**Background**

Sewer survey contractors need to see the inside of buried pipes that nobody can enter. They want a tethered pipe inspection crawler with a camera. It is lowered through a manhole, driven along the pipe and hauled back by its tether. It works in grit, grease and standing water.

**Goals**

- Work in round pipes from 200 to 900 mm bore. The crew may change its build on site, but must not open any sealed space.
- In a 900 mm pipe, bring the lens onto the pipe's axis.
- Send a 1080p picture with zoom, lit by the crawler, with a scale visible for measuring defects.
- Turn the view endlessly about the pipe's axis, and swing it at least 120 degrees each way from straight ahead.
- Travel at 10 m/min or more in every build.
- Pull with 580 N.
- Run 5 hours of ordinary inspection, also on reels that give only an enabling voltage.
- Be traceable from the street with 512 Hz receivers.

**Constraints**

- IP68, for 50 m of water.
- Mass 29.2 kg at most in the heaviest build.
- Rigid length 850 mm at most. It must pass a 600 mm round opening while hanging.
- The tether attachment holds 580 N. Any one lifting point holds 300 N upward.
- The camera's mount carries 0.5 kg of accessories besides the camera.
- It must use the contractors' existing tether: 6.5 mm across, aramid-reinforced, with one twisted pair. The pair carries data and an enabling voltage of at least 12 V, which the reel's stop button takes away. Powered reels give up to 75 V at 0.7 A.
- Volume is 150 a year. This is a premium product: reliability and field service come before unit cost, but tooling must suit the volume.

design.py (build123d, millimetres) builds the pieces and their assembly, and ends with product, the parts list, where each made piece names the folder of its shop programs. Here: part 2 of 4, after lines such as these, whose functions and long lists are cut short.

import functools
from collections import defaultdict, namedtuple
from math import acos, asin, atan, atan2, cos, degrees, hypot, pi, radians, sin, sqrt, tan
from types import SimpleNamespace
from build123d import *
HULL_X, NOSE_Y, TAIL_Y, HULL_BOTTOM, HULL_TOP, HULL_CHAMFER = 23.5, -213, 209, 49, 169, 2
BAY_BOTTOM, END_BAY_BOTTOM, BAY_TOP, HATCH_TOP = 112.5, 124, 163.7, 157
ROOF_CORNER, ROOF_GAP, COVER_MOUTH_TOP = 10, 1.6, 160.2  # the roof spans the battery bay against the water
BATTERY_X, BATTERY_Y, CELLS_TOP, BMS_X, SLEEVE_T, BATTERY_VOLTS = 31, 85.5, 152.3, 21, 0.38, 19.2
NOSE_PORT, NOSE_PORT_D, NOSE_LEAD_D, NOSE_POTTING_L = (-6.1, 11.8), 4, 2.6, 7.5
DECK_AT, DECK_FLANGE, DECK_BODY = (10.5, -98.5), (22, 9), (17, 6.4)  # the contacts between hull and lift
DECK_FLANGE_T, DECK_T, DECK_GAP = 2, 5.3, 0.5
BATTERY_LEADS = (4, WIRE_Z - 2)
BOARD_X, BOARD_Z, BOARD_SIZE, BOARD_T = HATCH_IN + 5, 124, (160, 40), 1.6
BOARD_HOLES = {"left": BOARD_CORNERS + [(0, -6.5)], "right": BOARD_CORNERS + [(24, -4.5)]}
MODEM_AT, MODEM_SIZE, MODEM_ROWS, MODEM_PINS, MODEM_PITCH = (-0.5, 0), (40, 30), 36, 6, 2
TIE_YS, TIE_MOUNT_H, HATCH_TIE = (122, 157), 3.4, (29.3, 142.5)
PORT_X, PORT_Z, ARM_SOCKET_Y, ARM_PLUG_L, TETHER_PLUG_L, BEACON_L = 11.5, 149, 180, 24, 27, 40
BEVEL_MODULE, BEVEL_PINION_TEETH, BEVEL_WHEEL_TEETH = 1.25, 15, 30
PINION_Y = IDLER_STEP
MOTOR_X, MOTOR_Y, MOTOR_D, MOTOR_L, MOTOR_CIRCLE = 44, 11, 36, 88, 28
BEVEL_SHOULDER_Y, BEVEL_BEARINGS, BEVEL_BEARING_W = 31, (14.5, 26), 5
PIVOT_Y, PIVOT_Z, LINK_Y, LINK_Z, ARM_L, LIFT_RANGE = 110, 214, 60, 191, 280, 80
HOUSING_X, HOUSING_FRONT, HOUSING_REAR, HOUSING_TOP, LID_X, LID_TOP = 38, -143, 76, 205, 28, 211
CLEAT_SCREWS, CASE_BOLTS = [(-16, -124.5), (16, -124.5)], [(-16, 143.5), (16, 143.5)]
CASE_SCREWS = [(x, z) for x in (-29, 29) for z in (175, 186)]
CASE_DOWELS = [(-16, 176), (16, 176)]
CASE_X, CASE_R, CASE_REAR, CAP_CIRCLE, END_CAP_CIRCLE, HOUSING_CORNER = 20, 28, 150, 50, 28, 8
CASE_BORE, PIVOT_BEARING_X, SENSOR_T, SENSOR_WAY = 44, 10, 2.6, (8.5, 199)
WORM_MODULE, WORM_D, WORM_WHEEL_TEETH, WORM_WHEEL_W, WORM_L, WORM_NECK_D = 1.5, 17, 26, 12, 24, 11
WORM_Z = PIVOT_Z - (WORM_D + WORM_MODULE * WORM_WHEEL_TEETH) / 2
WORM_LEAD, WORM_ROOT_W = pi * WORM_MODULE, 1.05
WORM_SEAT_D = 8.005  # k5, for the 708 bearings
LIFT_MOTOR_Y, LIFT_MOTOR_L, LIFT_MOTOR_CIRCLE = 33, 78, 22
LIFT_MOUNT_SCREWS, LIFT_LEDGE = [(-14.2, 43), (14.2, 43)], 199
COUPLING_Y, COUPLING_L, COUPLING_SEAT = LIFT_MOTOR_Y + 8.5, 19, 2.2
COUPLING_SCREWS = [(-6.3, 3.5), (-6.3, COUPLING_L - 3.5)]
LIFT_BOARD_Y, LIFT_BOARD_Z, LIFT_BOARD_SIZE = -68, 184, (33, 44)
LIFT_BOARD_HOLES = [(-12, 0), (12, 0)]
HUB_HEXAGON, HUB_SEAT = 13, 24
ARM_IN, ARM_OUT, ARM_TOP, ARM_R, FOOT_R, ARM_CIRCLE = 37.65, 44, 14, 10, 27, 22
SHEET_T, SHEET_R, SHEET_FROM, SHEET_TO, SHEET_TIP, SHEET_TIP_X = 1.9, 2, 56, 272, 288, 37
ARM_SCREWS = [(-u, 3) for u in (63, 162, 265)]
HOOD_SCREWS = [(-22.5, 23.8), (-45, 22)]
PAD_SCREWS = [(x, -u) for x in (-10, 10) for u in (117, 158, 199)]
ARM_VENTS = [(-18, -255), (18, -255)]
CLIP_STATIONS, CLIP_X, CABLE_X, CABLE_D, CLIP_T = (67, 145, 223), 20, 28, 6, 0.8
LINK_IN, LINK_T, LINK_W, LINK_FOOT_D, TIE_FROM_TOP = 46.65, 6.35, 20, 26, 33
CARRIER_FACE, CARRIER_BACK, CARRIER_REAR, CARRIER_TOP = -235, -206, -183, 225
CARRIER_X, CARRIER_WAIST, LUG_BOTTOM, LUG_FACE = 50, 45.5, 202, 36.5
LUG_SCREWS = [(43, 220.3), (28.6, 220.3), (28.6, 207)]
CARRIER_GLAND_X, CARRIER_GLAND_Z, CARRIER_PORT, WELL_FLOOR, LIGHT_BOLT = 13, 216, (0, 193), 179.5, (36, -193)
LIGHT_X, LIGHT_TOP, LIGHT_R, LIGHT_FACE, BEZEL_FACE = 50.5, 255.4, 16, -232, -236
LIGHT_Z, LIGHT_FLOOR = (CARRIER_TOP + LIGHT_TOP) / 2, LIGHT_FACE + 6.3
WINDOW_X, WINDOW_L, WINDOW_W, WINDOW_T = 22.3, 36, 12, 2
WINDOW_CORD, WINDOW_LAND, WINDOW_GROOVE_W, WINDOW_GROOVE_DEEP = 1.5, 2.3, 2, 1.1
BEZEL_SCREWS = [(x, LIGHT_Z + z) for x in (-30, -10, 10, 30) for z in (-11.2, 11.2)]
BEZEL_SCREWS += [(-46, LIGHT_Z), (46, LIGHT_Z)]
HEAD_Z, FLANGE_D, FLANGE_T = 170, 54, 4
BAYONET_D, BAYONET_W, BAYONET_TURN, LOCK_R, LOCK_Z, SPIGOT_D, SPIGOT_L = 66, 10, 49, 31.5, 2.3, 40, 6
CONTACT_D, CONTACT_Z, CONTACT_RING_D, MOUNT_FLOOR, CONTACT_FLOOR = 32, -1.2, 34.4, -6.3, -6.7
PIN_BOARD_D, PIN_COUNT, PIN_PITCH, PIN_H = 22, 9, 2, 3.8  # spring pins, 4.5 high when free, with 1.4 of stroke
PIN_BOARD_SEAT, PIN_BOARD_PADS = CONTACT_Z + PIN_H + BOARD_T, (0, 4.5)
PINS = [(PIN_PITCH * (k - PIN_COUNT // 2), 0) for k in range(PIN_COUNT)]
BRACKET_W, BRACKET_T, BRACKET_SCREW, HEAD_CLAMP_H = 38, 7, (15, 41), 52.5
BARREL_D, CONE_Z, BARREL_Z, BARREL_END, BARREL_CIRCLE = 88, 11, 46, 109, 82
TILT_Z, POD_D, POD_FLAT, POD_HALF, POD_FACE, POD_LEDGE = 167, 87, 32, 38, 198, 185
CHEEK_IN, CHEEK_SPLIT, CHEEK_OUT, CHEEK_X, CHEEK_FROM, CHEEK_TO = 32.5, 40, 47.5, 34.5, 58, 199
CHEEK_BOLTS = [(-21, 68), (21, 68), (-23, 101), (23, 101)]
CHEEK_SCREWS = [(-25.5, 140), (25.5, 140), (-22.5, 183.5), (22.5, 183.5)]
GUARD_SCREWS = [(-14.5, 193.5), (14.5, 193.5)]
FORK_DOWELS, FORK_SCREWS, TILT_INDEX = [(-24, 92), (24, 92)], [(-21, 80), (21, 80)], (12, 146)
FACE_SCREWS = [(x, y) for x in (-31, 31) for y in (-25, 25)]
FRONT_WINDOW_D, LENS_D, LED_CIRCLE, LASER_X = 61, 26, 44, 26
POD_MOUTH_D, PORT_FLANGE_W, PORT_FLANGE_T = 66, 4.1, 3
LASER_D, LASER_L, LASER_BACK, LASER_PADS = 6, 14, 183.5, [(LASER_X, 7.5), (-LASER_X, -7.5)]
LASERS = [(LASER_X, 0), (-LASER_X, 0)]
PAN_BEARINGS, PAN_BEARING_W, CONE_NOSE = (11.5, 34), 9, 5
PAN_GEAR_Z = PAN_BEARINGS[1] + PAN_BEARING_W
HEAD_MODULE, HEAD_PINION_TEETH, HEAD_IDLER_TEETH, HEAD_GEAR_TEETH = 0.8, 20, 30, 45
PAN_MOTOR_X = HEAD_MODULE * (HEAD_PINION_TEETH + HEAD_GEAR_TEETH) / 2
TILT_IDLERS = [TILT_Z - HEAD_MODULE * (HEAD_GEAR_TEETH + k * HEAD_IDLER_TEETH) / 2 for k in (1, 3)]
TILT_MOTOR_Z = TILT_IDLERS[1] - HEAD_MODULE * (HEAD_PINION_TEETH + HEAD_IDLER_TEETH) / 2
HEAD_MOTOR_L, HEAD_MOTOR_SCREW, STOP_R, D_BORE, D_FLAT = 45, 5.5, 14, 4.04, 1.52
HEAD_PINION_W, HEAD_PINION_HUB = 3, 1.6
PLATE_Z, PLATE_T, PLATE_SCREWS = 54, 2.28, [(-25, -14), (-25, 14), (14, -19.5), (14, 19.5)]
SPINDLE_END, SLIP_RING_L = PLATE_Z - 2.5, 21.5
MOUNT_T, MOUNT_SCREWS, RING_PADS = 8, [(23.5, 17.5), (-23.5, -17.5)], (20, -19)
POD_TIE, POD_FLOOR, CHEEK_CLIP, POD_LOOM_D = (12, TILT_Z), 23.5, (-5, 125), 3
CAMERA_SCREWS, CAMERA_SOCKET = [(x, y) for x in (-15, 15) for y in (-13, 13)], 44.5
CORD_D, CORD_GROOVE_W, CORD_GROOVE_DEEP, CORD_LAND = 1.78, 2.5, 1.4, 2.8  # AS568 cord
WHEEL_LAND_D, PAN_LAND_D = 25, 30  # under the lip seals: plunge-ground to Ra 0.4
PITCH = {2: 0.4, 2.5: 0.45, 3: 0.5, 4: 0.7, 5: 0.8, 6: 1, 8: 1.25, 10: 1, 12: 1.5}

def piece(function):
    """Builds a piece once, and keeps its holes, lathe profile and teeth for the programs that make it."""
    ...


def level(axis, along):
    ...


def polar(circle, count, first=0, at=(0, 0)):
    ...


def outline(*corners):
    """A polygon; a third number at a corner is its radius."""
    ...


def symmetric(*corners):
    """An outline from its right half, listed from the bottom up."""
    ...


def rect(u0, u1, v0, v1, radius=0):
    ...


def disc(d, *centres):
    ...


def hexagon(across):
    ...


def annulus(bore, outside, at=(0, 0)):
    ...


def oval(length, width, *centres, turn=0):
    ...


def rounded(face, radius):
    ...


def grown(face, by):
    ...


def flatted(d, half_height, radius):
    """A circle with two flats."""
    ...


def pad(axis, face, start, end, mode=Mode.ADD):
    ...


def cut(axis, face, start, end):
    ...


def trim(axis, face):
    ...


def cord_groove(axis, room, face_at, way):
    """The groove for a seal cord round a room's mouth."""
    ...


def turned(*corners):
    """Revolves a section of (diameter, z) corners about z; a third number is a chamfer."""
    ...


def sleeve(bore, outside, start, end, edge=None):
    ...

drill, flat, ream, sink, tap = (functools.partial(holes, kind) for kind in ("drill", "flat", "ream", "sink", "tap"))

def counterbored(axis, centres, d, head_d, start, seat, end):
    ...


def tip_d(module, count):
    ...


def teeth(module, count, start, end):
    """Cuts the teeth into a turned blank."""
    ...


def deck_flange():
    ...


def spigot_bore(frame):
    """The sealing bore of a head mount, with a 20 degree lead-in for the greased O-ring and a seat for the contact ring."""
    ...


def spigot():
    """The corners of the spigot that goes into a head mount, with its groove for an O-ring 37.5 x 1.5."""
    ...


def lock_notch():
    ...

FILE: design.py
@piece
def make_lift_motor_mount():
    back, screws = LIFT_MOTOR_Y + 4.5, polar(LIFT_MOTOR_CIRCLE, 4, 45, (0, WORM_Z))
    with BuildPart() as part:
        pad("z", rect(-14.5, 14.5, LIFT_MOTOR_Y, back), WORM_Z - 14, LIFT_LEDGE)
        pad("z", rect(-17.7, 17.7, LIFT_MOTOR_Y, 47), LIFT_LEDGE, LIFT_LEDGE + 3)
        key_x, key_y = COUPLING_SCREWS[0]
        cut("z", oval(17, 7, (key_x, COUPLING_Y + key_y + 4), turn=90), LIFT_LEDGE, LIFT_LEDGE + 3)  # lets a key reach the coupling
        drill("z", LIFT_MOUNT_SCREWS, 3.2, LIFT_LEDGE + 3, LIFT_LEDGE, True)
        ream("y", [(0, WORM_Z)], 12.03, LIFT_MOTOR_Y, back, True)
        drill("y", screws, 3.2, back, LIFT_MOTOR_Y, True)
    return part.part


@piece
def make_worm_case():
    front, top, pivot = PIVOT_Y - CASE_R, PIVOT_Z + CASE_R, (PIVOT_Y, PIVOT_Z)
    with BuildPart() as part:
        pad("x", outline((HOUSING_REAR, HULL_TOP), (CASE_REAR, HULL_TOP), (CASE_REAR, top, 18), (front, top, CASE_R),
                         (front, HOUSING_TOP), (HOUSING_REAR, HOUSING_TOP)), -CASE_X, CASE_X)
        pad("y", symmetric((35, HULL_TOP), (35, 191, 2), (28, 198, 2)), HOUSING_REAR, front)
        for side in (-1, 1):
            cut("z", rect(side * 11.5, side * 30, 139, 160, 5), 206, top)
        ream("x", [pivot], CASE_BORE, CASE_X, -CASE_X, True)
        ream("y", [(0, WORM_Z)], 22, CASE_REAR, PIVOT_Y - 26)  # seats of two 708 angular contact bearings
        flat("y", [(0, WORM_Z)], 16, PIVOT_Y - 26, PIVOT_Y - 27)
        drill("y", [(0, WORM_Z)], 9, HOUSING_REAR, PIVOT_Y - 27, True)
        drill("y", [SENSOR_WAY], 3.5, HOUSING_REAR, PIVOT_Y - 13, True)
        drill("y", CASE_SCREWS, 4.5, HOUSING_REAR, front, True)
        ream("y", CASE_DOWELS, 4.03, HOUSING_REAR, HOUSING_REAR + 7)
        drill("z", CASE_BOLTS, 4.5, HULL_TOP, 206, True)
        tap("y", polar(END_CAP_CIRCLE, 4, 45, (0, WORM_Z)), 3, CASE_REAR, CASE_REAR - 6)
        for side in (-1, 1):
            tap("x", polar(CAP_CIRCLE, 4, 45, pivot), 3, side * CASE_X, side * (CASE_X - 6))
    return part.part


@piece
def make_pivot_cap():
    """Carries a 6902 bearing and a 15 x 24 x 5 lip seal."""
    fit, groove, inner, shoulder = CASE_BORE - 0.03, CASE_BORE - 2.4, PIVOT_BEARING_X, PIVOT_BEARING_X + 7
    with BuildPart() as part:
        turned((27.99, inner, 0.4), (fit, inner, 0.6), (fit, 15.5), (groove, 15.5), (groove, 17.65), (fit, 17.65), (fit, CASE_X),
               (2 * CASE_R, CASE_X), (2 * CASE_R, CASE_X + 3, 0.5), (24, CASE_X + 3, 0.5), (24, shoulder + 1), (21, shoulder + 1),
               (21, shoulder), (27.99, shoulder))
        drill("z", polar(CAP_CIRCLE, 4, 45), 3.4, CASE_X + 3, CASE_X, True)
    return part.part


@piece
def make_worm_cap():
    """Takes the worm's thrust from the rear bearing's outer ring, through a shim that sets the play."""
    with BuildPart() as part:
        turned((0, -5), (16, -5), (16, -7.7), (21.97, -7.7, 0.6), (21.97, -4.15), (19.6, -4.15), (19.6, -2), (21.97, -2),
               (21.97, 0), (33.6, 0), (33.6, 3, 0.3), (0, 3))
        drill("z", polar(END_CAP_CIRCLE, 4, 45), 3.4, 3, 0, True)
    return part.part


@piece
def make_worm():
    """One start, right hand; its lead angle locks the lift."""
    root, tip, half = WORM_D / 2 - 1.25 * WORM_MODULE, WORM_D / 2 + WORM_MODULE, WORM_L / 2
    seat = WORM_SEAT_D
    mouth = WORM_ROOT_W / 2 + (tip + 0.3 - root) * tan(radians(20))
    gap = outline((root, -WORM_ROOT_W / 2), (tip + 0.3, -mouth), (tip + 0.3, mouth), (root, WORM_ROOT_W / 2))
    one_turn = sweep(Plane.XZ * gap, Helix(WORM_LEAD, WORM_LEAD, WORM_D / 2), is_frenet=True)
    with BuildPart() as part:
        turned((0, -59), (7.98, -59, 0.5), (7.98, -27), (seat, -27), (seat, -19), (WORM_NECK_D, -19, 0.3), (WORM_NECK_D, -half),
               (2 * tip, -half, 1), (2 * tip, half, 1), (WORM_NECK_D, half), (WORM_NECK_D, 25, 0.3), (seat, 25), (seat, 32, 0.5), (0, 32))
        for k in range(-4, 4):
            add(Pos(0, 0, k * WORM_LEAD) * Rot(0, 0, 90) * one_turn, mode=Mode.SUBTRACT, clean=False)
    return part.part


@piece
def make_pivot_shaft():
    """The worm wheel sits against its collar on a tolerance ring, which slips when the arm is knocked."""
    end, half, shoulder, journal = ARM_IN - 0.15, WORM_WHEEL_W / 2, PIVOT_BEARING_X - 0.1, PIVOT_BEARING_X + 7.5
    with BuildPart() as part:
        turned((0, -end), (14.98, -end, 0.8), (14.98, -journal), (15, -journal), (15, -shoulder), (18, -shoulder, 0.3), (18, -half - 2),
               (28, -half - 2, 0.3), (28, -half, 0.3), (22.04, -half), (22.04, half + 1, 0.8), (18, half + 1), (18, shoulder, 0.3),
               (15, shoulder), (15, journal), (14.98, journal), (14.98, end, 0.8), (0, end))
        for side in (-1, 1):
            cut("z", disc(20) - hexagon(HUB_HEXAGON - 0.04), side * HUB_SEAT, side * end)
    return part.part


@piece
def make_arm_hub():
    with BuildPart() as part:
        sleeve(HUB_HEXAGON - 0.2, 30, HUB_SEAT, ARM_IN, 0.5)
        cut("z", hexagon(HUB_HEXAGON), HUB_SEAT, ARM_IN)
        tap("z", polar(ARM_CIRCLE, 6, 30), 4, ARM_IN, ARM_IN - 7.5)
    return part.part


HOOD_TOP = [(-SHEET_FROM + 0.5, 24, 3), (-43, 30, 10)]


@piece
def make_arm_side():
    """Drawn flat: x runs aft from the pivot and y up."""
    thick = ARM_OUT - ARM_IN
    with BuildPart() as part:
        bar = outline((0, FOOT_R), *reversed(HOOD_TOP), (-SHEET_FROM + 0.5, ARM_R), (-ARM_L, ARM_R), (-ARM_L, -ARM_R),
                      (-42, -ARM_R, 20), (-11.5, -24.4), (0, 0))
        pad("z", bar + disc(2 * FOOT_R) + disc(2 * ARM_R, (-ARM_L, 0)), 0, thick)
        drill("z", polar(ARM_CIRCLE, 6) + HOOD_SCREWS, 4.3, thick, 0, True)
        tap("z", ARM_SCREWS, 4, thick, 0, True)
        ream("z", [(-ARM_L, 0)], 10, thick, 0, True)
    return part.part


@piece
def make_foot_hood():
    """The floor of its notch is the lift's upper stop: it comes to lie flat on the worm case."""
    with BuildPart() as part:
        pad("x", outline((-17, 19.5), (-SHEET_FROM + 0.5, ARM_TOP), *HOOD_TOP, (-17, 28.2)), -ARM_IN, ARM_IN)
        extrude(Rot(X=LIFT_RANGE - 90) * rect(-28, 28, -CASE_R, 0, 3.5), amount=40, mode=Mode.SUBTRACT)
        for side in (-1, 1):
            tap("x", HOOD_SCREWS, 4, side * ARM_IN, side * (ARM_IN - 6.8))
    return part.part


ARM_COVER_HOLES = PAD_SCREWS + [(x, -u) for x in (-CLIP_X, CLIP_X) for u in CLIP_STATIONS]


def arm_cover_plan(half):
    """The cover from above, with its slotted tip."""
    plan = symmetric((SHEET_TIP_X, -SHEET_TIP, 3), (SHEET_TIP_X, -SHEET_TO, 1), (half, -SHEET_TO), (half, -SHEET_FROM))
    return plan - oval(40, 4, (0, -SHEET_TIP), turn=90)


@piece
def make_arm_cover():
    outer, under = ARM_OUT + SHEET_T, ARM_TOP - SHEET_T
    with BuildPart() as part:
        channel = symmetric((outer, -ARM_R), (outer, ARM_TOP, SHEET_R + SHEET_T))
        pad("y", channel - symmetric((ARM_OUT, -20), (ARM_OUT, under, SHEET_R)), -SHEET_TIP, -SHEET_FROM)
        trim("z", arm_cover_plan(60))
        drill("z", ARM_COVER_HOLES, 3.4, ARM_TOP, under, True)
        drill("z", ARM_VENTS, 5, ARM_TOP, under, True)
        drill("x", ARM_SCREWS, 4.5, outer, -outer, True)
    return part.part


@piece
def make_rest_pad():
    """Lies on the top lid when the lift is down."""
    under, sole = ARM_TOP - SHEET_T, LID_TOP - PIVOT_Z
    with BuildPart() as part:
        pad("z", rect(-15, 15, -230, -96, 12), sole, under)
        tap("z", PAD_SCREWS, 3, under, under - 9.5, True)
        drill("z", PAD_SCREWS, 2.5, under, sole, True)
    return part.part


@piece
def make_side_link():
    """Drawn flat: x runs aft from the lower pivot."""
    half, foot = LINK_W / 2, LINK_FOOT_D / 2
    with BuildPart() as part:
        bar = outline((0, foot), (-60, half, 100), (-ARM_L, half), (-ARM_L, -half), (-60, -half, 100), (0, -foot))
        pad("z", bar + disc(LINK_FOOT_D) + disc(LINK_W, (-ARM_L, 0)), 0, LINK_T)
        ream("z", [(0, 0)], 14, LINK_T, 0, True)
        flat("z", [(-ARM_L, 0)], 14, LINK_T, LINK_T - 2.5)
        ream("z", [(-ARM_L, 0)], 10, LINK_T - 2.5, 0, True)
        drill("z", [(TIE_FROM_TOP - ARM_L, 0)], 5.3, LINK_T, 0, True)
        sink("z", [(TIE_FROM_TOP - ARM_L, 0)], 11.2, LINK_T, LINK_T - 3)
    return part.part


@piece
def make_link_post():
    shoulder, end = LINK_IN - 1.25, LINK_IN + LINK_T + 0.2  # 0.25 of end play at the bush's flange
    with BuildPart() as part:
        turned((8.4, HOUSING_X), (18, HOUSING_X, 0.3), (18, shoulder, 0.3), (11.9, shoulder), (11.9, end, 0.4), (8.4, end))
    return part.part


@piece
def make_link_tie():
    with BuildPart() as part:
        turned((0, -LINK_IN), (7.9, -LINK_IN, 0.3), (7.9, LINK_IN, 0.3), (0, LINK_IN))
        for side in (-1, 1):
            tap("z", [(0, 0)], 5, side * LINK_IN, side * (LINK_IN - 11))
    return part.part


# ======== Carrier and light

def carrier_well():
    return rect(-20, 20, -225, -213, 5)


@piece
def make_carrier():
    with BuildPart() as part:
        pad("y", symmetric((19, 124, 3), (38, 143, 6), (CARRIER_WAIST, 165, 10), (CARRIER_WAIST, LUG_BOTTOM),
                           (CARRIER_X, LUG_BOTTOM), (CARRIER_X, CARRIER_TOP)), CARRIER_FACE, CARRIER_BACK)
        cut("y", rect(-60, 60, 100, HEAD_Z), CARRIER_FACE + 11, CARRIER_BACK)
        # The well that joins glands, light and head
        cut("z", carrier_well(), CARRIER_TOP, WELL_FLOOR)
        cord_groove("z", carrier_well(), CARRIER_TOP, -1)
        spigot_bore(Location((0, CARRIER_FACE, HEAD_Z), (90, 0, 0)))
        drill("y", [(NOSE_PORT[0], HEAD_Z + NOSE_PORT[1])], NOSE_PORT_D + 0.5, CARRIER_FACE - CONTACT_FLOOR, -225, True)
        tap("y", [CARRIER_PORT], 10, CARRIER_BACK, -214, True)  # M10 x 1 test port
        clamps = [(x * BRACKET_SCREW[0], HEAD_Z + z * BRACKET_SCREW[1]) for x in (-1, 1) for z in (-1, 1)]
        tap("y", clamps, 4, CARRIER_FACE, CARRIER_FACE + 7.2)
        tap("y", [(x, CARRIER_GLAND_Z) for x in (-CARRIER_GLAND_X, CARRIER_GLAND_X)], 10, CARRIER_BACK, -215, True)
        for side in (-1, 1):
            drill("y", [(side * x, z) for x, z in LUG_SCREWS], 3.2, CARRIER_FACE, CARRIER_BACK, True)
            tap("x", [(LINK_Y - ARM_L, LINK_Z)], 6, side * CARRIER_WAIST, side * (CARRIER_WAIST - 11))
    return part.part


def lug(side):
    pivot = (PIVOT_Y - ARM_L, PIVOT_Z)
    with BuildPart() as part:
        pad("x", rect(CARRIER_BACK, CARRIER_REAR, LUG_BOTTOM, CARRIER_TOP), side * 24, side * CARRIER_X)
        tongue = rect(CARRIER_REAR, pivot[0], PIVOT_Z - 9, PIVOT_Z + 9) + disc(18, pivot)
        pad("x", tongue, side * 29, side * LUG_FACE)
        tap("x", [pivot], 6, side * LUG_FACE, side * 29, True)
        tap("y", [(side * x, z) for x, z in LUG_SCREWS], 3, CARRIER_BACK, CARRIER_BACK + 7)
        drill("z", [(side * LIGHT_BOLT[0], LIGHT_BOLT[1])], 4.5, CARRIER_TOP, LUG_BOTTOM, True)
    return part.part


@piece
def make_lug_left():
    return lug(1)


@piece
def make_lug_right():
    return lug(-1)


WINDOWS = [(-WINDOW_X, LIGHT_Z), (WINDOW_X, LIGHT_Z)]


def light_outline(inset=0):
    return symmetric((LIGHT_X - inset, CARRIER_TOP + inset), (LIGHT_X - inset, LIGHT_TOP - inset, LIGHT_R - inset))


def window_mouth():
    return oval(WINDOW_L, WINDOW_W)


def window_mouths(by):
    return oval(WINDOW_L + 2 * by, WINDOW_W + 2 * by, *WINDOWS)


@piece
def make_light_housing():
    with BuildPart() as part:
        pad("y", light_outline(), LIGHT_FACE, CARRIER_REAR)
        cut("x", outline((-211, LIGHT_TOP + 1), (CARRIER_REAR + 2, 240), (CARRIER_REAR + 2, LIGHT_TOP + 1)), -60, 60)
        cut("y", window_mouths(0.5), LIGHT_FACE, LIGHT_FLOOR)
        seats = window_mouths(WINDOW_LAND + WINDOW_GROOVE_W / 2)  # for the windows and their O-rings
        cut("y", seats, LIGHT_FACE, LIGHT_FACE + WINDOW_T)
        cut("y", seats - window_mouths(WINDOW_LAND - WINDOW_GROOVE_W / 2), LIGHT_FACE, LIGHT_FACE + WINDOW_T + WINDOW_GROOVE_DEEP)
        cut("z", rect(-20, 20, -223.5, -213, 5), CARRIER_TOP, 244)  # wire room
        cut("y", oval(12, 5, (2 - WINDOW_X, LIGHT_Z - 3), (WINDOW_X - 2, LIGHT_Z - 3)), LIGHT_FACE, -215)
        tap("y", BEZEL_SCREWS, 2, LIGHT_FACE, LIGHT_FACE + 5.3)
        tap("z", [(side * LIGHT_BOLT[0], LIGHT_BOLT[1]) for side in (-1, 1)], 4, CARRIER_TOP, CARRIER_TOP + 8.5)
    return part.part


@piece
def make_light_bezel():
    rim = BEZEL_FACE + 1.5
    with BuildPart() as part:
        pad("y", light_outline(), LIGHT_FACE, rim)
        loft([level("y", rim) * light_outline(), level("y", BEZEL_FACE) * light_outline(6.8)], ruled=True)
        cut("y", window_mouths(0), LIGHT_FACE, BEZEL_FACE)
        chamfer([e for mouth in part.faces().sort_by(Axis.Y)[0].inner_wires() for e in mouth.edges()], 1)
        counterbored("y", BEZEL_SCREWS, 2.2, 4.3, BEZEL_FACE, LIGHT_FACE - 1.5, LIGHT_FACE)
    return part.part


@piece
def make_light_window():
    """Its flange is milled to thickness, so the bezel squeezes the O-ring by 0.4."""
    with BuildPart() as part:
        pad("z", grown(window_mouth(), WINDOW_LAND + WINDOW_GROOVE_W / 2 - 0.15), 0, WINDOW_T)
        pad("z", grown(window_mouth(), -0.2), WINDOW_T, 2 * WINDOW_T)
    return part.part


# ======== Head

@piece
def make_pan_spindle():
    """Its two lugs lock into a head mount; the whole barrel turns on it."""
    rear, gear = PAN_BEARINGS[0], PAN_GEAR_Z
    with BuildPart() as part:
        turned(*spigot(), (BAYONET_D, 0, 0.3), (BAYONET_D, FLANGE_T, 0.3), (PAN_LAND_D, FLANGE_T), (PAN_LAND_D, rear, 0.5),
               (25, rear), (25, gear - 0.1, 0.4), (22.04, gear - 0.1), (22.04, gear + 5.5), (21, gear + 5.5), (21, gear + 6.8), (21.9, gear + 6.8),
               (21.9, SPINDLE_END, 0.5), (12.55, SPINDLE_END, 0.4), (12.55, SPINDLE_END - SLIP_RING_L),
               (17, 26), (17, rear), (PIN_BOARD_D - 2, PIN_BOARD_SEAT), (PIN_BOARD_D + 0.1, PIN_BOARD_SEAT), (PIN_BOARD_D + 0.1, 0, 0.5))
        lugged = disc(FLANGE_D) + rect(-BAYONET_W / 2, BAYONET_W / 2, -BAYONET_D, BAYONET_D)
        trim("z", rounded(lugged, 3.3))
        lock_notch()
    return part.part


@piece
def make_pan_spacer():
    with BuildPart() as part:
        sleeve(25.2, 28.4, PAN_BEARINGS[0] + PAN_BEARING_W, PAN_BEARINGS[1], 0.3)
    return part.part


@piece
def make_pan_gear():
    outside = tip_d(HEAD_MODULE, HEAD_GEAR_TEETH)
    with BuildPart() as part:
        turned((24, 0, 0.3), (28, 0), (28, 1), (outside, 1), (outside, 5.5), (24, 5.5))
        teeth(HEAD_MODULE, HEAD_GEAR_TEETH, 1, 5.5)
    return part.part


@piece
def make_pan_cone():
    """The barrel's rear cap: two 6905 bearings and a lip seal."""
    seat, rear, front = 41.99, PAN_BEARINGS[0] + PAN_BEARING_W, PAN_BEARINGS[1]
    with BuildPart() as part:
        turned((seat, CONE_NOSE, 0.5), (48, CONE_NOSE, 0.5), (48, CONE_Z), (60, CONE_Z), (80, 22), (BARREL_D, 36),
               (BARREL_D, BARREL_Z, 0.5), (69.95, BARREL_Z), (69.95, PLATE_Z, 0.4), (43, PLATE_Z), (43, PAN_GEAR_Z + 1),
               (seat, PAN_GEAR_Z), (seat, front), (38, front), (38, rear), (seat, rear))
        cut("z", oval(26, 19, (PAN_MOTOR_X - 3.5, 0)), PLATE_Z, PAN_GEAR_Z)
        for k, centre in enumerate(polar(BARREL_CIRCLE + 6, 6)):
            cut("z", oval(12.6, 6.6, centre, turn=60 * k), CONE_Z, BARREL_Z - 7)
        drill("z", polar(BARREL_CIRCLE, 6), 2.7, BARREL_Z, BARREL_Z - 7, True)
        tap("z", PLATE_SCREWS, 2.5, PLATE_Z, PLATE_Z - 8)
    return part.part


@piece
def make_pan_plate():
    with BuildPart() as part:
        pad("z", flatted(68.5, 23.2, 8), 0, PLATE_T)
        drill("z", [(0, 0)], 5.1, PLATE_T, 0, True)
        drill("z", [(PAN_MOTOR_X, 0)], 7.1, PLATE_T, 0, True)
        drill("z", [(PAN_MOTOR_X, y) for y in (-HEAD_MOTOR_SCREW, HEAD_MOTOR_SCREW)], 2.1, PLATE_T, 0, True)
        drill("z", PLATE_SCREWS, 2.7, PLATE_T, 0, True)
    return part.part

@piece
def make_pan_barrel():
    port = (0, TILT_MOTOR_Z)
    with BuildPart() as part:
        turned((0, PLATE_Z + 0.2), (70, PLATE_Z + 0.2), (70, BARREL_Z, 0.3), (BARREL_D, BARREL_Z, 0.5),
               (BARREL_D, BARREL_END, 1.5), (0, BARREL_END))
        cut("z", flatted(69.6, 24, 7.5), BARREL_Z, BARREL_END - 5)
        cut("z", annulus(73, 77.2), BARREL_Z, BARREL_Z + 1.15)  # O-ring 73 x 1.5
        for way in (-1, 1):
            cut("y", rect(-50, 50, CHEEK_FROM, 120), way * CHEEK_IN, way * 50)
            cut("y", annulus(20, 24.2, port), way * CHEEK_IN, way * (CHEEK_IN - 1.15))  # O-ring 20 x 1.5
        for way in (-1, 1):
            drill("y", [port], 17, way * CHEEK_IN, way * 24, True)
            tap("y", CHEEK_BOLTS + FORK_SCREWS, 3, way * CHEEK_IN, way * (CHEEK_IN - 5.8))
            ream("y", FORK_DOWELS, 2.98, way * CHEEK_IN, way * (CHEEK_IN - 4.6))
        tap("z", polar(BARREL_CIRCLE, 6), 2.5, BARREL_Z, BARREL_Z + 6)
    return part.part


def cheek_plan():
    return symmetric((24, CHEEK_FROM, 2), (CHEEK_X, 76, 10), (CHEEK_X, CHEEK_TO - 5, 3), (31, CHEEK_TO))


def cheek_room():
    """The tapering room for the tilt gears, or for the wires."""
    return symmetric((10.5, TILT_MOTOR_Z - 11, 10), (22.3, TILT_Z + 20, 19.8))


@piece
def make_fork_arm():
    """The same above and below: the motor's pilot hole is the other arm's wire way."""
    axis = (0, TILT_Z)
    with BuildPart() as part:
        pad("y", cheek_plan(), CHEEK_IN, CHEEK_SPLIT)
        cut("y", rect(-31.1, 31.1, 187, 210, 3.3), CHEEK_IN, CHEEK_IN + 3.5)
        # The stop pin's groove ends 145 degrees each way
        with BuildSketch(mode=Mode.PRIVATE) as groove:
            SlotArc(Edge.make_circle(STOP_R, Plane((*axis, 0)), 125, 415), 3.5)
        cut("y", groove.sketch, CHEEK_IN, CHEEK_IN + 2.5)
        ream("y", [axis], 17.99, CHEEK_SPLIT, CHEEK_SPLIT - 4)  # seat of a 6701 bearing
        ream("y", [axis], 15, CHEEK_IN, CHEEK_SPLIT - 4, True)
        ream("y", [(0, TILT_MOTOR_Z)], 7.03, CHEEK_SPLIT, CHEEK_IN, True)
        ream("y", [(0, z) for z in TILT_IDLERS], 3.98, CHEEK_SPLIT, CHEEK_SPLIT - 5.1)
        drill("y", [(x, TILT_MOTOR_Z) for x in (-HEAD_MOTOR_SCREW, HEAD_MOTOR_SCREW)], 2.1, CHEEK_SPLIT, CHEEK_IN, True)
        drill("y", CHEEK_BOLTS + GUARD_SCREWS, 3.2, CHEEK_SPLIT, CHEEK_IN, True)
        ream("y", FORK_DOWELS, 3.03, CHEEK_IN, CHEEK_SPLIT, True)
        counterbored("y", FORK_SCREWS, 3.2, 6.2, CHEEK_SPLIT, CHEEK_SPLIT - 2.6, CHEEK_IN)
        flat("y", [(-TILT_INDEX[0], TILT_INDEX[1])], 4.1, CHEEK_SPLIT, CHEEK_IN + 1.2)  # for the lower arm's Hall probe
        tap("y", CHEEK_SCREWS, 3, CHEEK_SPLIT, CHEEK_IN, True)
        tap("y", [CHEEK_CLIP], 2, CHEEK_SPLIT, CHEEK_SPLIT - 4.2)
    return part.part


@piece
def make_fork_cover():
    with BuildPart() as part:
        pad("y", cheek_plan(), CHEEK_SPLIT, CHEEK_OUT)
        trim("z", symmetric((CHEEK_X + 1, CHEEK_IN), (CHEEK_X + 1, CHEEK_SPLIT + 0.4), (18.5, CHEEK_OUT)))
        trim("x", outline((CHEEK_IN, CHEEK_FROM - 1), (CHEEK_SPLIT + 3, CHEEK_FROM - 1), (CHEEK_OUT, CHEEK_FROM + 7),
                          (CHEEK_OUT, CHEEK_TO - 7), (CHEEK_SPLIT + 0.4, CHEEK_TO + 0.6), (CHEEK_IN, CHEEK_TO + 0.6)))
        cut("y", cheek_room(), CHEEK_SPLIT, CHEEK_SPLIT + 5.2)
        cord_groove("y", cheek_room(), CHEEK_SPLIT, 1)
        counterbored("y", CHEEK_BOLTS + CHEEK_SCREWS, 3.2, 6.2, CHEEK_OUT, CHEEK_SPLIT + 2, CHEEK_SPLIT)
        counterbored("y", GUARD_SCREWS, 3.2, 6.2, CHEEK_OUT, CHEEK_SPLIT + 2.6, CHEEK_SPLIT)
    return part.part


@piece
def make_fork_guard():
    """Stands ahead of the window and takes the knocks."""
    centre, r = CHEEK_TO - 16.5, 30
    with BuildPart() as part:
        cone = outline((0, CHEEK_IN), (r, CHEEK_IN), (r, CHEEK_SPLIT - 0.5), (15, CHEEK_SPLIT + 5), (0, CHEEK_SPLIT + 5))
        revolve(level("z", centre) * cone, Axis((0, 0, centre), (0, 1, 0)))
        trim("y", rect(-40, 40, CHEEK_TO, 230))
        pad("y", symmetric((31, 187.1, 3.5), (31, CHEEK_TO, 1)), CHEEK_IN, CHEEK_IN + 3.5)
        tap("y", GUARD_SCREWS, 3, CHEEK_IN, CHEEK_IN + 3.5, True)
    return part.part


def trunnion(*end):
    """Pressed into the pod over one O-ring; it carries a second, and a 6701 bearing."""
    with BuildPart() as part:
        turned((8, 24, 1), (13.04, 24, 0.5), (13.04, 27), (10.6, 27), (10.6, 29), (13.04, 29),
               (13.04, POD_FLAT), (14.9, POD_FLAT), (14.9, 33), (12.5, 33), (12.5, 35),
               (14.9, 35), (14.9, 35.7), (13.6, 35.7), (13.6, 36), (12.01, 36), (12.01, CHEEK_SPLIT, 0.3), *end)
    return part.part


@piece
def make_drive_trunnion():
    return trunnion((11.03, CHEEK_SPLIT), (11.03, 44.5, 0.3), (8, 44.5))


@piece
def make_wire_trunnion():
    return trunnion((8, CHEEK_SPLIT, 1))


@piece
def make_tilt_gear():
    outside = tip_d(HEAD_MODULE, HEAD_GEAR_TEETH)
    with BuildPart() as part:
        turned((12, 0, 0.3), (13.6, 0), (13.6, 0.5), (outside, 0.5), (outside, 4.5), (12, 4.5))
        teeth(HEAD_MODULE, HEAD_GEAR_TEETH, 0.5, 4.5)
    return part.part


@piece
def make_tilt_idler():
    outside = tip_d(HEAD_MODULE, HEAD_IDLER_TEETH)
    with BuildPart() as part:
        turned((4.03, 0.1, 0.3), (8, 0.1), (8, 1), (outside, 1), (outside, 4.6), (8, 4.6), (8, 4.9), (4.03, 4.9, 0.3))
        teeth(HEAD_MODULE, HEAD_IDLER_TEETH, 1, 4.6)
    return part.part


@piece
def make_head_pinion():
    """Its flat bears 170 MPa when a tolerance ring slips; the adhesive only keeps it from sliding off."""
    outside, hub = tip_d(HEAD_MODULE, HEAD_PINION_TEETH), -HEAD_PINION_HUB
    with BuildPart() as part:
        turned((3, hub), (6.4, hub), (6.4, 0), (outside, 0), (outside, HEAD_PINION_W), (3, HEAD_PINION_W))
        cut("z", disc(D_BORE) & rect(-3, D_FLAT, -3, 3), hub, HEAD_PINION_W)  # fits the motor's 4 mm D shaft
        teeth(HEAD_MODULE, HEAD_PINION_TEETH, 0, HEAD_PINION_W)
    return part.part


def pod_mouth():
    return flatted(POD_MOUTH_D, 26.5, 7.5)


@piece
def make_camera_pod():
    back = TILT_Z - POD_HALF
    with BuildPart() as part:
        turned((0, back), (POD_D, back, 4), (POD_D, POD_FACE, 0.3), (0, POD_FACE))
        trim("z", rect(-50, 50, -POD_FLAT, POD_FLAT))
        cut("z", pod_mouth(), POD_FACE, POD_LEDGE)
        room = [(-19.5, -POD_FLOOR, 7.5), (23, -POD_FLOOR, 7.5), (32, -6, 7.5), (30, 12.5, 7.5), (19.5, 12.5, 2)]
        cut("z", outline(*room, *[(-x, -y, r) for x, y, r in room]), POD_LEDGE, back + 4)
        cord_groove("z", pod_mouth(), POD_FACE, -1)
        ream("y", [(0, TILT_Z)], 13, POD_FLAT, -POD_FLAT, True)
        sink("y", [(0, TILT_Z)], 13.6, -POD_FLAT, 0.4 - POD_FLAT)
        ream("y", [(0, TILT_Z - STOP_R)], 2.98, POD_FLAT, POD_FLAT - 5.5)
        flat("y", [TILT_INDEX], 4.1, -POD_FLAT, 2.2 - POD_FLAT)  # for the index magnet
        tap("z", FACE_SCREWS, 3, POD_FACE, POD_FACE - 7)
        tap("z", MOUNT_SCREWS, 2.5, POD_LEDGE, POD_LEDGE - 7.3)
    return part.part


@piece
def make_face_plate():
    """Clamps the window's flange on the pod's seal, with room all round for the acrylic to grow."""
    front, opening = TILT_Z + POD_HALF, FRONT_WINDOW_D + 0.5
    with BuildPart() as part:
        turned((opening, POD_FACE), (POD_D, POD_FACE, 0.3), (POD_D, POD_FACE + 3), (POD_D - 6, front), (opening, front, 0.3))
        cut("z", grown(pod_mouth(), PORT_FLANGE_W + 0.25), POD_FACE, POD_FACE + PORT_FLANGE_T)
        trim("z", rect(-50, 50, -POD_FLAT, POD_FLAT))
        counterbored("z", FACE_SCREWS, 3.2, 6.8, front, POD_FACE + 4, POD_FACE)
    return part.part


@piece
def make_ring_window():
    """The water presses its flange on the pod's seal; it slides over an O-ring on the lens tube."""
    bore, rebate, thick = LENS_D + 2.6, LENS_D + 4.7, TILT_Z + POD_HALF - POD_FACE
    across = POD_MOUTH_D + 2 * PORT_FLANGE_W
    with BuildPart() as part:
        turned((rebate, 0, 0.2), (across, 0), (across, PORT_FLANGE_T), (FRONT_WINDOW_D, PORT_FLANGE_T), (FRONT_WINDOW_D, thick, 0.3),
               (bore, thick, 0.3), (bore, 2.1), (rebate, 2.1))
        trim("z", grown(pod_mouth(), PORT_FLANGE_W))
    return part.part


@piece
def make_camera_mount():
    """Heat sink of the ring board, tube that keeps its glare from the lens, and the lasers' two parallel seats."""
    face, front = POD_LEDGE + MOUNT_T, TILT_Z + POD_HALF
    with BuildPart() as part:
        pad("z", grown(pod_mouth(), -0.1), POD_LEDGE, face)
        pad("z", disc(32.3), face, POD_FACE)
        pad("z", disc(LENS_D + 2.4), POD_FACE, front)
        cut("z", rect(RING_PADS[0] - 7, 40, -40, RING_PADS[1] + 2.6, 2.5), POD_LEDGE, face)
        cut("z", disc(LENS_D + 0.1), front, front - 2)
        drill("z", [(0, 0)], 23, front - 2, POD_LEDGE, True)
        drill("z", MOUNT_SCREWS, 2.7, face, POD_LEDGE, True)
        ream("z", LASERS, LASER_D + 0.02, face, POD_LEDGE, True)
        drill("z", LASER_PADS, 5, face, POD_LEDGE, True)
        for side in (-1, 1):
            tap("x", [(0, POD_LEDGE + MOUNT_T / 2)], 3, side * POD_MOUTH_D / 2, side * (LASER_X + 2), True)
        counterbored("z", CAMERA_SCREWS, 2.2, 4.3, face, face - 2.5, POD_LEDGE)
    return part.part


# ======== Circuit boards

def board(shape, screws=(), d=3.2):
    with BuildPart() as part:
        pad("z", shape, 0, BOARD_T)
        if screws:
            drill("z", screws, d, BOARD_T, 0, True)
    return part.part


def card(size):
    return rect(-size[0] / 2, size[0] / 2, -size[1] / 2, size[1] / 2, 3)


@piece
def make_power_board():
    return board(card(BOARD_SIZE), BOARD_HOLES["right"])


@piece
def make_control_board():
    return board(card(BOARD_SIZE), BOARD_HOLES["left"])


@piece
def make_lift_board():
    return board(card(LIFT_BOARD_SIZE), LIFT_BOARD_HOLES)


@piece
def make_head_board():
    return board(rounded(disc(67) & rect(-40, 17.5, -23, 23), 3) - disc(7), PLATE_SCREWS, 2.7)


@piece
def make_ring_board():
    return board(grown(pod_mouth(), -0.4) - disc(32.6) - disc(LASER_D + 0.6, *LASERS), MOUNT_SCREWS, 2.7)


@piece
def make_light_board():
    return board(oval(WINDOW_L + 0.6, WINDOW_W + 0.6))


@piece
def make_contact_board():
    """A head mount's gold tracks, which the head's spring pins wipe as the bayonet turns."""
    return board(disc(CONTACT_D))


@piece
def make_pin_board():
    """Carries the head's spring pins, and shuts the spindle's bore."""
    return board(disc(PIN_BOARD_D))


# ======== Bought parts

SCREW_HEADS = {"ISO4762": {2: (3.8, 2), 2.5: (4.5, 2.5), 3: (5.5, 3), 4: (7, 4), 6: (10, 6)},
               "ISO7380": {3: (5.7, 1.65), 4: (7.6, 2.2), 6: (10.5, 3.3), 8: (14, 4.4)},
               "ISO7045": {2: (4, 1.6), 2.5: (5, 2.1), 3: (5.6, 2.4), 4: (8, 3.1)}}


@functools.cache
def make_screw(standard, d, length):
    shank = [(d, -length, 0.1 * d), (0, -length)]
    head_d, high = SCREW_HEADS.get(standard, {}).get(d, (2.24 * d, 0))
    with BuildPart() as part:
        if standard == "ISO4762":
            turned((0, high), (head_d, high, 0.1 * d), (head_d, 0), (d, 0), *shank)
            cut("z", hexagon({2: 1.5, 2.5: 2, 3: 2.5, 4: 3, 6: 5}[d]), high, 0.45 * high)
        elif standard == "ISO10642":
            turned((0, 0), (head_d, 0), (d, -0.62 * d), *shank)
            cut("z", hexagon({4: 2.5, 5: 3}[d]), 0, -0.44 * d)
        elif standard == "ISO4026":
            turned((0, 0), (d, 0), *shank)
            cut("z", hexagon(d / 2), 0, -0.4 * d)
        else:
            turned((0, 0), (d, 0), *shank)
            dome = outline((0, 0), (head_d / 2, 0), (head_d / 2, high, (0.55 if standard == "ISO7045" else 0.9) * high), (0, high))
            revolve(Plane.XZ * dome, Axis.Z)
            cross = rect(-0.5 * d, 0.5 * d, -0.11 * d, 0.11 * d) + rect(-0.11 * d, 0.11 * d, -0.5 * d, 0.5 * d)
            cut("z", cross if standard == "ISO7045" else hexagon({3: 2, 4: 2.5, 6: 4, 8: 5}[d]), high, 0.4 * high)
    return part.part


@functools.cache
def make_shoulder_screw(shoulder, thread):
    """Low head, shoulder 8, thread M6; the shoulder's end bears on the work at z = 0."""
    top = shoulder + 0.2
    with BuildPart() as part:
        turned((0, -thread), (6, -thread, 0.5), (6, 0), (7.95, 0), (7.95, top), (13, top), (13, top + 2.5, 0.5), (0, top + 2.5))
        cut("z", hexagon(4), top + 2.5, top)
    return part.part


@functools.cache
def make_tube(bore, outside, length):
    """Washers, plain bushes, spacers, standoffs and magnet rings."""
    with BuildPart() as part:
        sleeve(bore, outside, 0, length)
    return part.part


@functools.cache
def make_flanged_bush(bore, length):
    """ISO 3547 sizes: pressed into its seat, the bore closes to E10."""
    free = bore + 0.08
    with BuildPart() as part:
        turned((free, -1), (bore + 6, -1), (bore + 6, 0), (bore + 2.04, 0), (bore + 2.04, length - 1, 0.3), (free, length - 1))
    return part.part


BEARINGS = {"708": (8, 22, 7), "698": (8, 19, 6), "6701": (12, 18, 4), "6801": (12, 21, 5), "6804": (20, 32, 7),
            "6900": (10, 22, 6), "6902": (15, 28, 7), "6904": (20, 37, 9), "6905": (25, 42, 9)}
UNLISTED_BEARINGS = {"6904": "sealed ball bearing 6904, 20 x 37 x 9", "6905": "sealed ball bearing 6905, 25 x 42 x 9"}


@functools.cache
def make_bearing_ring(size, ring):
    bore, outside, width = BEARINGS[size]
    race = bore + 0.32 * (outside - bore)
    seat, land, play = (bore, race, 0) if ring == "inner" else (outside, race + 0.5, 0.04)
    crest, first, last = race + 1.5 + 4 * play, 0.3 * width - play, 0.7 * width + play
    with BuildPart() as part:
        turned((seat, 0), (land, 0), (land, first), (crest, first), (crest, last), (land, last), (land, width), (seat, width))
    return part.part


@functools.cache
def make_lip_seal(bore, outside, width):
    with BuildPart() as part:
        turned((outside + 0.2, 0), (outside + 0.2, width), (bore, width), (bore - 0.2, 1), (bore + 2, 1), (bore + 2, width - 1.5),
               (outside - 3, width - 1.5), (outside - 3, 0))
    return part.part


@functools.cache
def make_o_ring(bore, cord):
    with BuildPart() as part:
        Torus((bore + cord) / 2, cord / 2)
    return part.part


@functools.cache
def make_seal_cord(room, cord=CORD_D, land=CORD_LAND):
    """An endless cord round a room, standing on z = 0."""
    path = Pos(0, 0, cord / 2) * grown(room(), land).face().outer_wire()
    with BuildPart() as part:
        sweep(Plane(path @ 0, z_dir=path % 0) * disc(cord), path)
    return part.part


@functools.cache
def make_dowel(d, length):
    with BuildPart() as part:
        turned((0, 0), (d, 0, 0.1 * d), (d, length, 0.1 * d), (0, length))
    return part.part


@functools.cache
def make_key(width, length):
    with BuildPart() as part:
        pad("x", oval(length, width, turn=90), 0, width)
    return part.part


@functools.cache
def make_clip(groove, outside, thick):
    with BuildPart() as part:
        pad("z", annulus(groove, outside) - rect(0, outside, -3.7, 3.7), 0, thick)
    return part.part


@piece
def make_lock_nut():
    with BuildPart() as part:
        pad("z", hexagon(5.5) - disc(3), 0, 2.4)
        turned((3, 2.4), (5.2, 2.4), (4.4, 4), (3, 4))
    return part.part


@functools.cache
def make_cable_clip(cable, offset, hole):
    """A P-clip: its screw is at the origin, and it hangs under z = 0."""
    centre, outside = (offset, -CLIP_T - cable / 2), cable + 2 * CLIP_T
    with BuildPart() as part:
        pad("y", disc(outside, centre) + rect(-4, centre[0], -2 * CLIP_T, 0) - disc(cable, centre), -4, 4)
        cut("z", disc(hole), 0, -2 * CLIP_T)
    return part.part


@piece
def make_tie_mount():
    with BuildPart() as part:
        pad("z", rect(-5, 5, -5, 5, 1), 0, 1)
        pad("y", rect(-3, 3, 1, TIE_MOUNT_H) - rect(-1.6, 1.6, 1, 2.4), -1.5, 1.5)
    return part.part


@piece
def make_gland():
    with BuildPart() as part:
        turned((CABLE_D, -7), (10, -7), (10, 0), (10.4, 0), (10.4, 5.5), (14.5, 5.5), (14.5, 12), (10.4, 18), (CABLE_D, 18))
        pad("z", hexagon(13) - disc(CABLE_D), 0, 3.5)
    return part.part


@piece
def make_tether_socket():
    with BuildPart() as part:
        turned((0, -12), (12, -12, 0.8), (12, 16, 0.5), (0, 16))
        pad("z", hexagon(16), 0, 6)
    return part.part


@piece
def make_tether_plug():
    with BuildPart() as part:
        turned((12, 6.5), (17, 6.5, 0.5), (17, 19, 1), (13, 19), (8.5, TETHER_PLUG_L), (0, TETHER_PLUG_L), (0, 16), (12, 16))
    return part.part


@piece
def make_arm_socket():
    with BuildPart() as part:
        turned((0, -8), (10, -8, 0.6), (10, 10, 0.5), (0, 10))
        pad("z", hexagon(13), 0, 3.5)
    return part.part


@piece
def make_arm_plug():
    with BuildPart() as part:
        turned((10, 4), (14.5, 4, 0.5), (14.5, 14, 1), (11.5, 14), (8, ARM_PLUG_L), (0, ARM_PLUG_L), (0, 10), (10, 10))
    return part.part


@piece
def make_socket_cap():
    with BuildPart() as part:
        turned((10, -6), (14.5, -6, 0.5), (14.5, 3, 1), (0, 3), (0, 0), (10, 0))
    return part.part


@piece
def make_spring_pins():
    half = PIN_COUNT * PIN_PITCH / 2
    with BuildPart() as part:
        pad("z", rect(-half, half, -1.1, 1.1), 0, 2.2)
        pad("z", disc(1.5, *PINS), 2.2, 3)
        pad("z", disc(1, *PINS), 3, PIN_H)
    return part.part


@functools.cache
def make_deck_connector(pins):
    """Its face is at z = 0, and its leads are potted into its back."""
    with BuildPart() as part:
        pad("z", deck_flange(), 0, DECK_FLANGE_T)
        pad("z", oval(*DECK_BODY, turn=90), DECK_FLANGE_T, DECK_T)
        if pins:
            pad("z", disc(1, *[(x, y) for x in (-1.5, 1.5) for y in (-4.5, -1.5, 1.5, 4.5)]), 0, -DECK_GAP)
    return part.part


@piece
def make_modem():
    """Stands on its two pin headers, over the power board's low parts."""
    (length, width), row = MODEM_SIZE, MODEM_PINS * MODEM_PITCH / 2
    with BuildPart() as part:
        for x in (-MODEM_ROWS / 2, MODEM_ROWS / 2):
            pad("z", rect(x - 1, x + 1, -row, row), 0, 3.5)
        pad("z", rect(-length / 2, length / 2, -width / 2, width / 2, 1), 3.5, 4.7)
        pad("z", rect(4 - length / 2, length / 2 - 4, 1 - width / 2, width / 2 - 1), 4.7, 9.2)
    return part.part


@piece
def make_thumb_screw():
    with BuildPart() as part:
        turned((0, -14), (8, -14, 0.8), (8, 0), (28, 0, 0.6), (28, 6, 0.6), (0, 6))
    return part.part


@piece
def make_test_plug():
    with BuildPart() as part:
        turned((0, -8), (10, -8, 0.6), (10, 0), (14, 0), (14, 3, 0.6), (0, 3))
        cut("z", hexagon(5), 3, -2)
    return part.part


@piece
def make_relief_valve():
    with BuildPart() as part:
        turned((4, -8), (10, -8, 0.6), (10, 3), (9, 3), (9, 4, 0.4), (0, 4), (0, -2), (4, -2))
        pad("z", hexagon(14), 0, 3)
    return part.part


def battery_outline(top, inset=0):
    end, corner = BATTERY_Y - inset, 5 - inset
    return symmetric((end, BAY_BOTTOM + inset, corner), (end, top - inset, corner + top - CELLS_TOP))


@piece
def make_battery():
    """Six pouches side by side, with their protection board on top: 0.43 litres."""
    with BuildPart() as part:
        pad("x", battery_outline(CELLS_TOP, SLEEVE_T), -BATTERY_X, BATTERY_X)
        pad("x", battery_outline(HATCH_TOP - ROOF_GAP, SLEEVE_T), -BMS_X, BMS_X)
    return part.part


@piece
def make_battery_sleeve():
    with BuildPart() as part:
        pad("x", battery_outline(HATCH_TOP - ROOF_GAP) - battery_outline(HATCH_TOP - ROOF_GAP, SLEEVE_T), -BATTERY_X, BATTERY_X)
        trim("y", symmetric((BATTERY_X, 0), (BATTERY_X, CELLS_TOP - 5), (HULL_X, CELLS_TOP - 5), (HULL_X, HATCH_TOP)))
        cut("y", oval(18, 8, BATTERY_LEADS), BATTERY_Y - 2, BATTERY_Y)
    return part.part


@piece
def make_gap_pad():
    with BuildPart() as part:
        pad("z", rect(-8, 8, -8, 8), 0, 4)
    return part.part


@piece
def make_beacon():
    """Its coil stands clear of the hull, in a plastic case."""
    with BuildPart() as part:
        turned((0, -12), (12, -12, 0.8), (12, 0), (15.5, 0), (15.5, BEACON_L, 2), (0, BEACON_L))
        pad("z", hexagon(16), 0, 6)
    return part.part


def gearmotor(d, length, gearhead, pilot, shaft, screws, thread):
    """The case, behind its face at z = 0: gearhead, motor and end cap."""
    with BuildPart() as part:
        turned((0, -length), (d - 2, -length, 1), (d - 2, 8 - length), (d - 0.6, 8 - length), (d - 0.6, -gearhead),
               (d, -gearhead), (d, 0, 0.4), (pilot, 0), (pilot, 2, 0.3), (shaft + 0.06, 2), (shaft + 0.06, -8), (0, -8))
        tap("z", screws, thread, 0, -2.5 * thread, True)
    return part.part


@piece
def make_drive_motor():
    return gearmotor(MOTOR_D, MOTOR_L, 33, 22, 8, polar(MOTOR_CIRCLE, 4, 45), 3)


@piece
def make_lift_motor():
    return gearmotor(28, LIFT_MOTOR_L, 40, 12, 6, polar(LIFT_MOTOR_CIRCLE, 4, 45), 3)


@piece
def make_head_motor():
    return gearmotor(16, HEAD_MOTOR_L, 23, 7, 4, polar(2 * HEAD_MOTOR_SCREW, 2), 2)


@functools.cache
def make_motor_shaft(d, length, flat_depth):
    with BuildPart() as part:
        turned((0, -8), (d, -8), (d, length, 0.3), (0, length))
        cut("z", rect(d / 2 - flat_depth, d, -d, d), 5, length)
    return part.part


@piece
def make_motor_coupling():
    with BuildPart() as part:
        turned((6, 0), (19, 0, 0.5), (19, COUPLING_L, 0.5), (7.98, COUPLING_L), (7.98, 9), (6, 9))
        for _, z in COUPLING_SCREWS:
            cut("y", rect(-10, 0, z - 3.5, z + 3.5), -0.4, 0.4)
        counterbored("y", COUPLING_SCREWS, 2.7, 4.8, -10, -COUPLING_SEAT, -0.4)
        tap("y", COUPLING_SCREWS, 2.5, 0.4, 8.5, True)
    return part.part


def worm_wheel_gap(z, rim):
    """The tooth gap that the worm rolls out in the wheel's plane at z, with 0.1 of backlash."""
    centres, pitch_r, worm_r = PIVOT_Z - WORM_Z, WORM_MODULE * WORM_WHEEL_TEETH / 2, WORM_D / 2
    thread = [worm_r + WORM_MODULE * k / 20 for k in range(-24, 25)]
    depths = [centres - sqrt(r * r - z * z) for r in thread]

    def flank(reach, side):
        turn = side * max((side * WORM_MODULE / 2 * asin(z / r) + WORM_LEAD / 4 + 0.05 - (r - worm_r) * tan(radians(20))) / pitch_r
                          + abs(acos(depth / reach) - sqrt(reach ** 2 - depth ** 2) / pitch_r)
                          for r, depth in zip(thread, depths) if depth <= reach)
        return reach * cos(turn), reach * sin(turn), z

    first, second = ([flank(depths[-1] + share * (rim - depths[-1]), side) for share in (0, 0.08, 0.35, 0.6, 0.8, 1)] for side in (-1, 1))
    return Wire([Edge.make_spline(first), Edge.make_line(first[-1], second[-1]), Edge.make_spline(second[::-1]),
                 Edge.make_line(second[0], first[0])])


@piece
def make_worm_wheel():
    """Throated, so that it meets the worm along lines; a tooth stands on +x."""
    centres, half, outside = PIVOT_Z - WORM_Z, WORM_WHEEL_W / 2, tip_d(WORM_MODULE, WORM_WHEEL_TEETH + 1)
    gap = Solid.make_loft([worm_wheel_gap(k * (half + 0.1) / 2, outside / 2 + 0.3) for k in range(-2, 3)])
    with BuildPart() as part:
        sleeve(24, outside, -half, half)
        Torus(centres, WORM_D / 2 - WORM_MODULE, mode=Mode.SUBTRACT)
        with PolarLocations(0, WORM_WHEEL_TEETH, 180 / WORM_WHEEL_TEETH):
            add(gap, mode=Mode.SUBTRACT)
    return part.part


def bevel_gear(count, mate, bore, hub_d, *hub):
    """A straight bevel gear with its apex at the origin and a tooth on +x; hub lists the corners behind its teeth."""
    cone, reach, face = atan(count / mate), BEVEL_MODULE * hypot(count, mate) / 2, 6.5
    base = pi / 2 - acos(sin(cone) * cos(radians(20)))
    root, tip = cone - atan(1.25 * BEVEL_MODULE / reach), cone + atan(BEVEL_MODULE / reach)

    def involute(angle):
        return acos(cos(angle) / cos(base)) / sin(base) - acos(tan(base) / tan(angle)) if angle > base else 0

    def corner(angle, along):
        return 2 * along / cos(angle - cone) * sin(angle), -along / cos(angle - cone) * cos(angle)

    angles = [root - 0.02, max(root + 0.01, base), cone, (cone + tip) / 2, tip]
    flank = [(a, (pi / 2 - 0.1) / count + involute(cone) - involute(a)) for a in angles]
    flanks = flank + [(a, -turn) for a, turn in reversed(flank)]
    rays = [Vector(sin(a) * cos(turn), sin(a) * sin(turn), -cos(a)) for a, turn in flanks]
    pitch_line = Vector(sin(cone), 0, -cos(cone))
    ends = [Wire.make_polygon([ray * (along / ray.dot(pitch_line)) for ray in rays]) for along in (reach - face, reach)]
    toe, heel = corner(root, reach - face - 0.3), corner(root, reach + 0.5)
    with BuildPart() as part:
        turned((bore, toe[1]), toe, heel, (hub_d, heel[1] - 1.2), *hub, (bore, hub[-1][1], 0.3))
        with PolarLocations(0, count):
            add(Solid.make_loft(ends, ruled=True))
    return part.part


@piece
def make_bevel_pinion():
    """Its hub is the journal for two 6801 bearings; the motor's D shaft slides in it with 0.06 of play."""
    shoulder, back = BEVEL_SHOULDER_Y - PINION_Y, BEVEL_BEARINGS[0] - 0.5 - PINION_Y
    blank = bevel_gear(BEVEL_PINION_TEETH, BEVEL_WHEEL_TEETH, 8.06, 14, (14, shoulder), (12.01, shoulder), (12.01, back, 0.4))
    with BuildPart() as part:
        add(blank)
        pad("z", rect(3.03, 4.5, -2.8, 2.8), MOTOR_Y + 5.2 - PINION_Y, -15.5)
    return part.part


@piece
def make_bevel_wheel():
    back = HULL_X - MOTOR_X
    blank = bevel_gear(BEVEL_WHEEL_TEETH, BEVEL_PINION_TEETH, 10, 22, (22, back + 0.5), (13, back + 0.5), (13, back))
    with BuildPart() as part:
        add(blank)
        cut("z", rect(0, 6.4, -1.5, 1.5), -25, 0)
    return part.part


@piece
def make_slip_ring_case():
    with BuildPart() as part:
        turned((0, -SLIP_RING_L), (12.5, -SLIP_RING_L, 0.5), (12.5, 0), (5.06, 0), (5.06, -9.5), (0, -9.5))
    return part.part


@piece
def make_slip_ring_rotor():
    with BuildPart() as part:
        turned((0, -9.5), (5, -9.5), (5, 5.5, 0.3), (0, 5.5))
    return part.part


@piece
def make_zoom_camera():
    with BuildPart() as part:
        pad("z", rect(-18, 18, -16, 16, 2), -50, 0)
        pad("z", rect(-4, 4, -19, -16), -49, -CAMERA_SOCKET)  # JST SH 6
        turned((0, 0), (22, 0), (22, 12.5), (19, 12.5), (18, 11.5), (15, 11.5), (14, 10.5), (11, 10.5), (10, 9.5), (6, 10.2), (0, 10.5))
        tap("z", CAMERA_SCREWS, 2, 0, -5, True)
    return part.part


@functools.cache
def make_led(size):
    r = 0.46 * size
    with BuildPart() as part:
        pad("z", rect(-size / 2, size / 2, -size / 2, size / 2, 0.2 * size), 0, 0.5)
        revolve(Plane.XZ * (disc(2 * r, (0, 0.5)) & rect(0, size, 0.5, size)), Axis.Z)
    return part.part


@piece
def make_laser():
    with BuildPart() as part:
        turned((0, 0), (LASER_D, 0, 0.3), (LASER_D, LASER_L - 0.6, 0.3), (3.6, LASER_L - 0.6), (2.4, LASER_L), (0, LASER_L))
    return part.part


# ======== Bill of materials

ALUMINIUM, STAINLESS, GEAR_STEEL = "aluminium 6061-T6", "stainless steel 316", "alloy steel 42CrMo4"
BLACK = "black anodised"
PIECES, SHAPES = {}, {}


def made(material, finish, *functions):
    for function in functions:
        folder = function.__name__.removeprefix("make_")
        name = folder.replace("_", " ").capitalize()
        PIECES[name], SHAPES[name] = {"folder": folder, "material": material, "finish": finish}, function


def bought(name, sold_as, function, *sizes, **more):
    PIECES[name], SHAPES[name] = {"bought": sold_as, **more}, functools.partial(function, *sizes) if sizes else function
    return name


def thread(male, d, start, end, pitch=None):
    return [{"male": male, "d": d, "pitch": pitch or PITCH[d], "from": [0, 0, start], "to": [0, 0, end]}]


def screw(kind, d, length, black=False):
    # Every screw goes in with medium thread locker, which is not listed as a join
    standard = {"Cap": "ISO4762", "Button": "ISO7380", "Pan": "ISO7045", "Countersunk": "ISO10642", "Set": "ISO4026"}[kind]
    name = f"{kind} screw M{d}x{length}" + (" black" if black else "")
    look = A4 | {"finish": "blackened steel"} if black else A4
    return bought(name, f"{standard} M{d}x{length}", make_screw, standard, d, length, **look)


def shoulder_screw(shoulder):
    return bought(f"Shoulder screw 8x{shoulder}", f"low-head shoulder screw 8 x {shoulder}, M6, stainless",
                  make_shoulder_screw, shoulder, 6, threads=thread(True, 6, 0, -6), **A4)
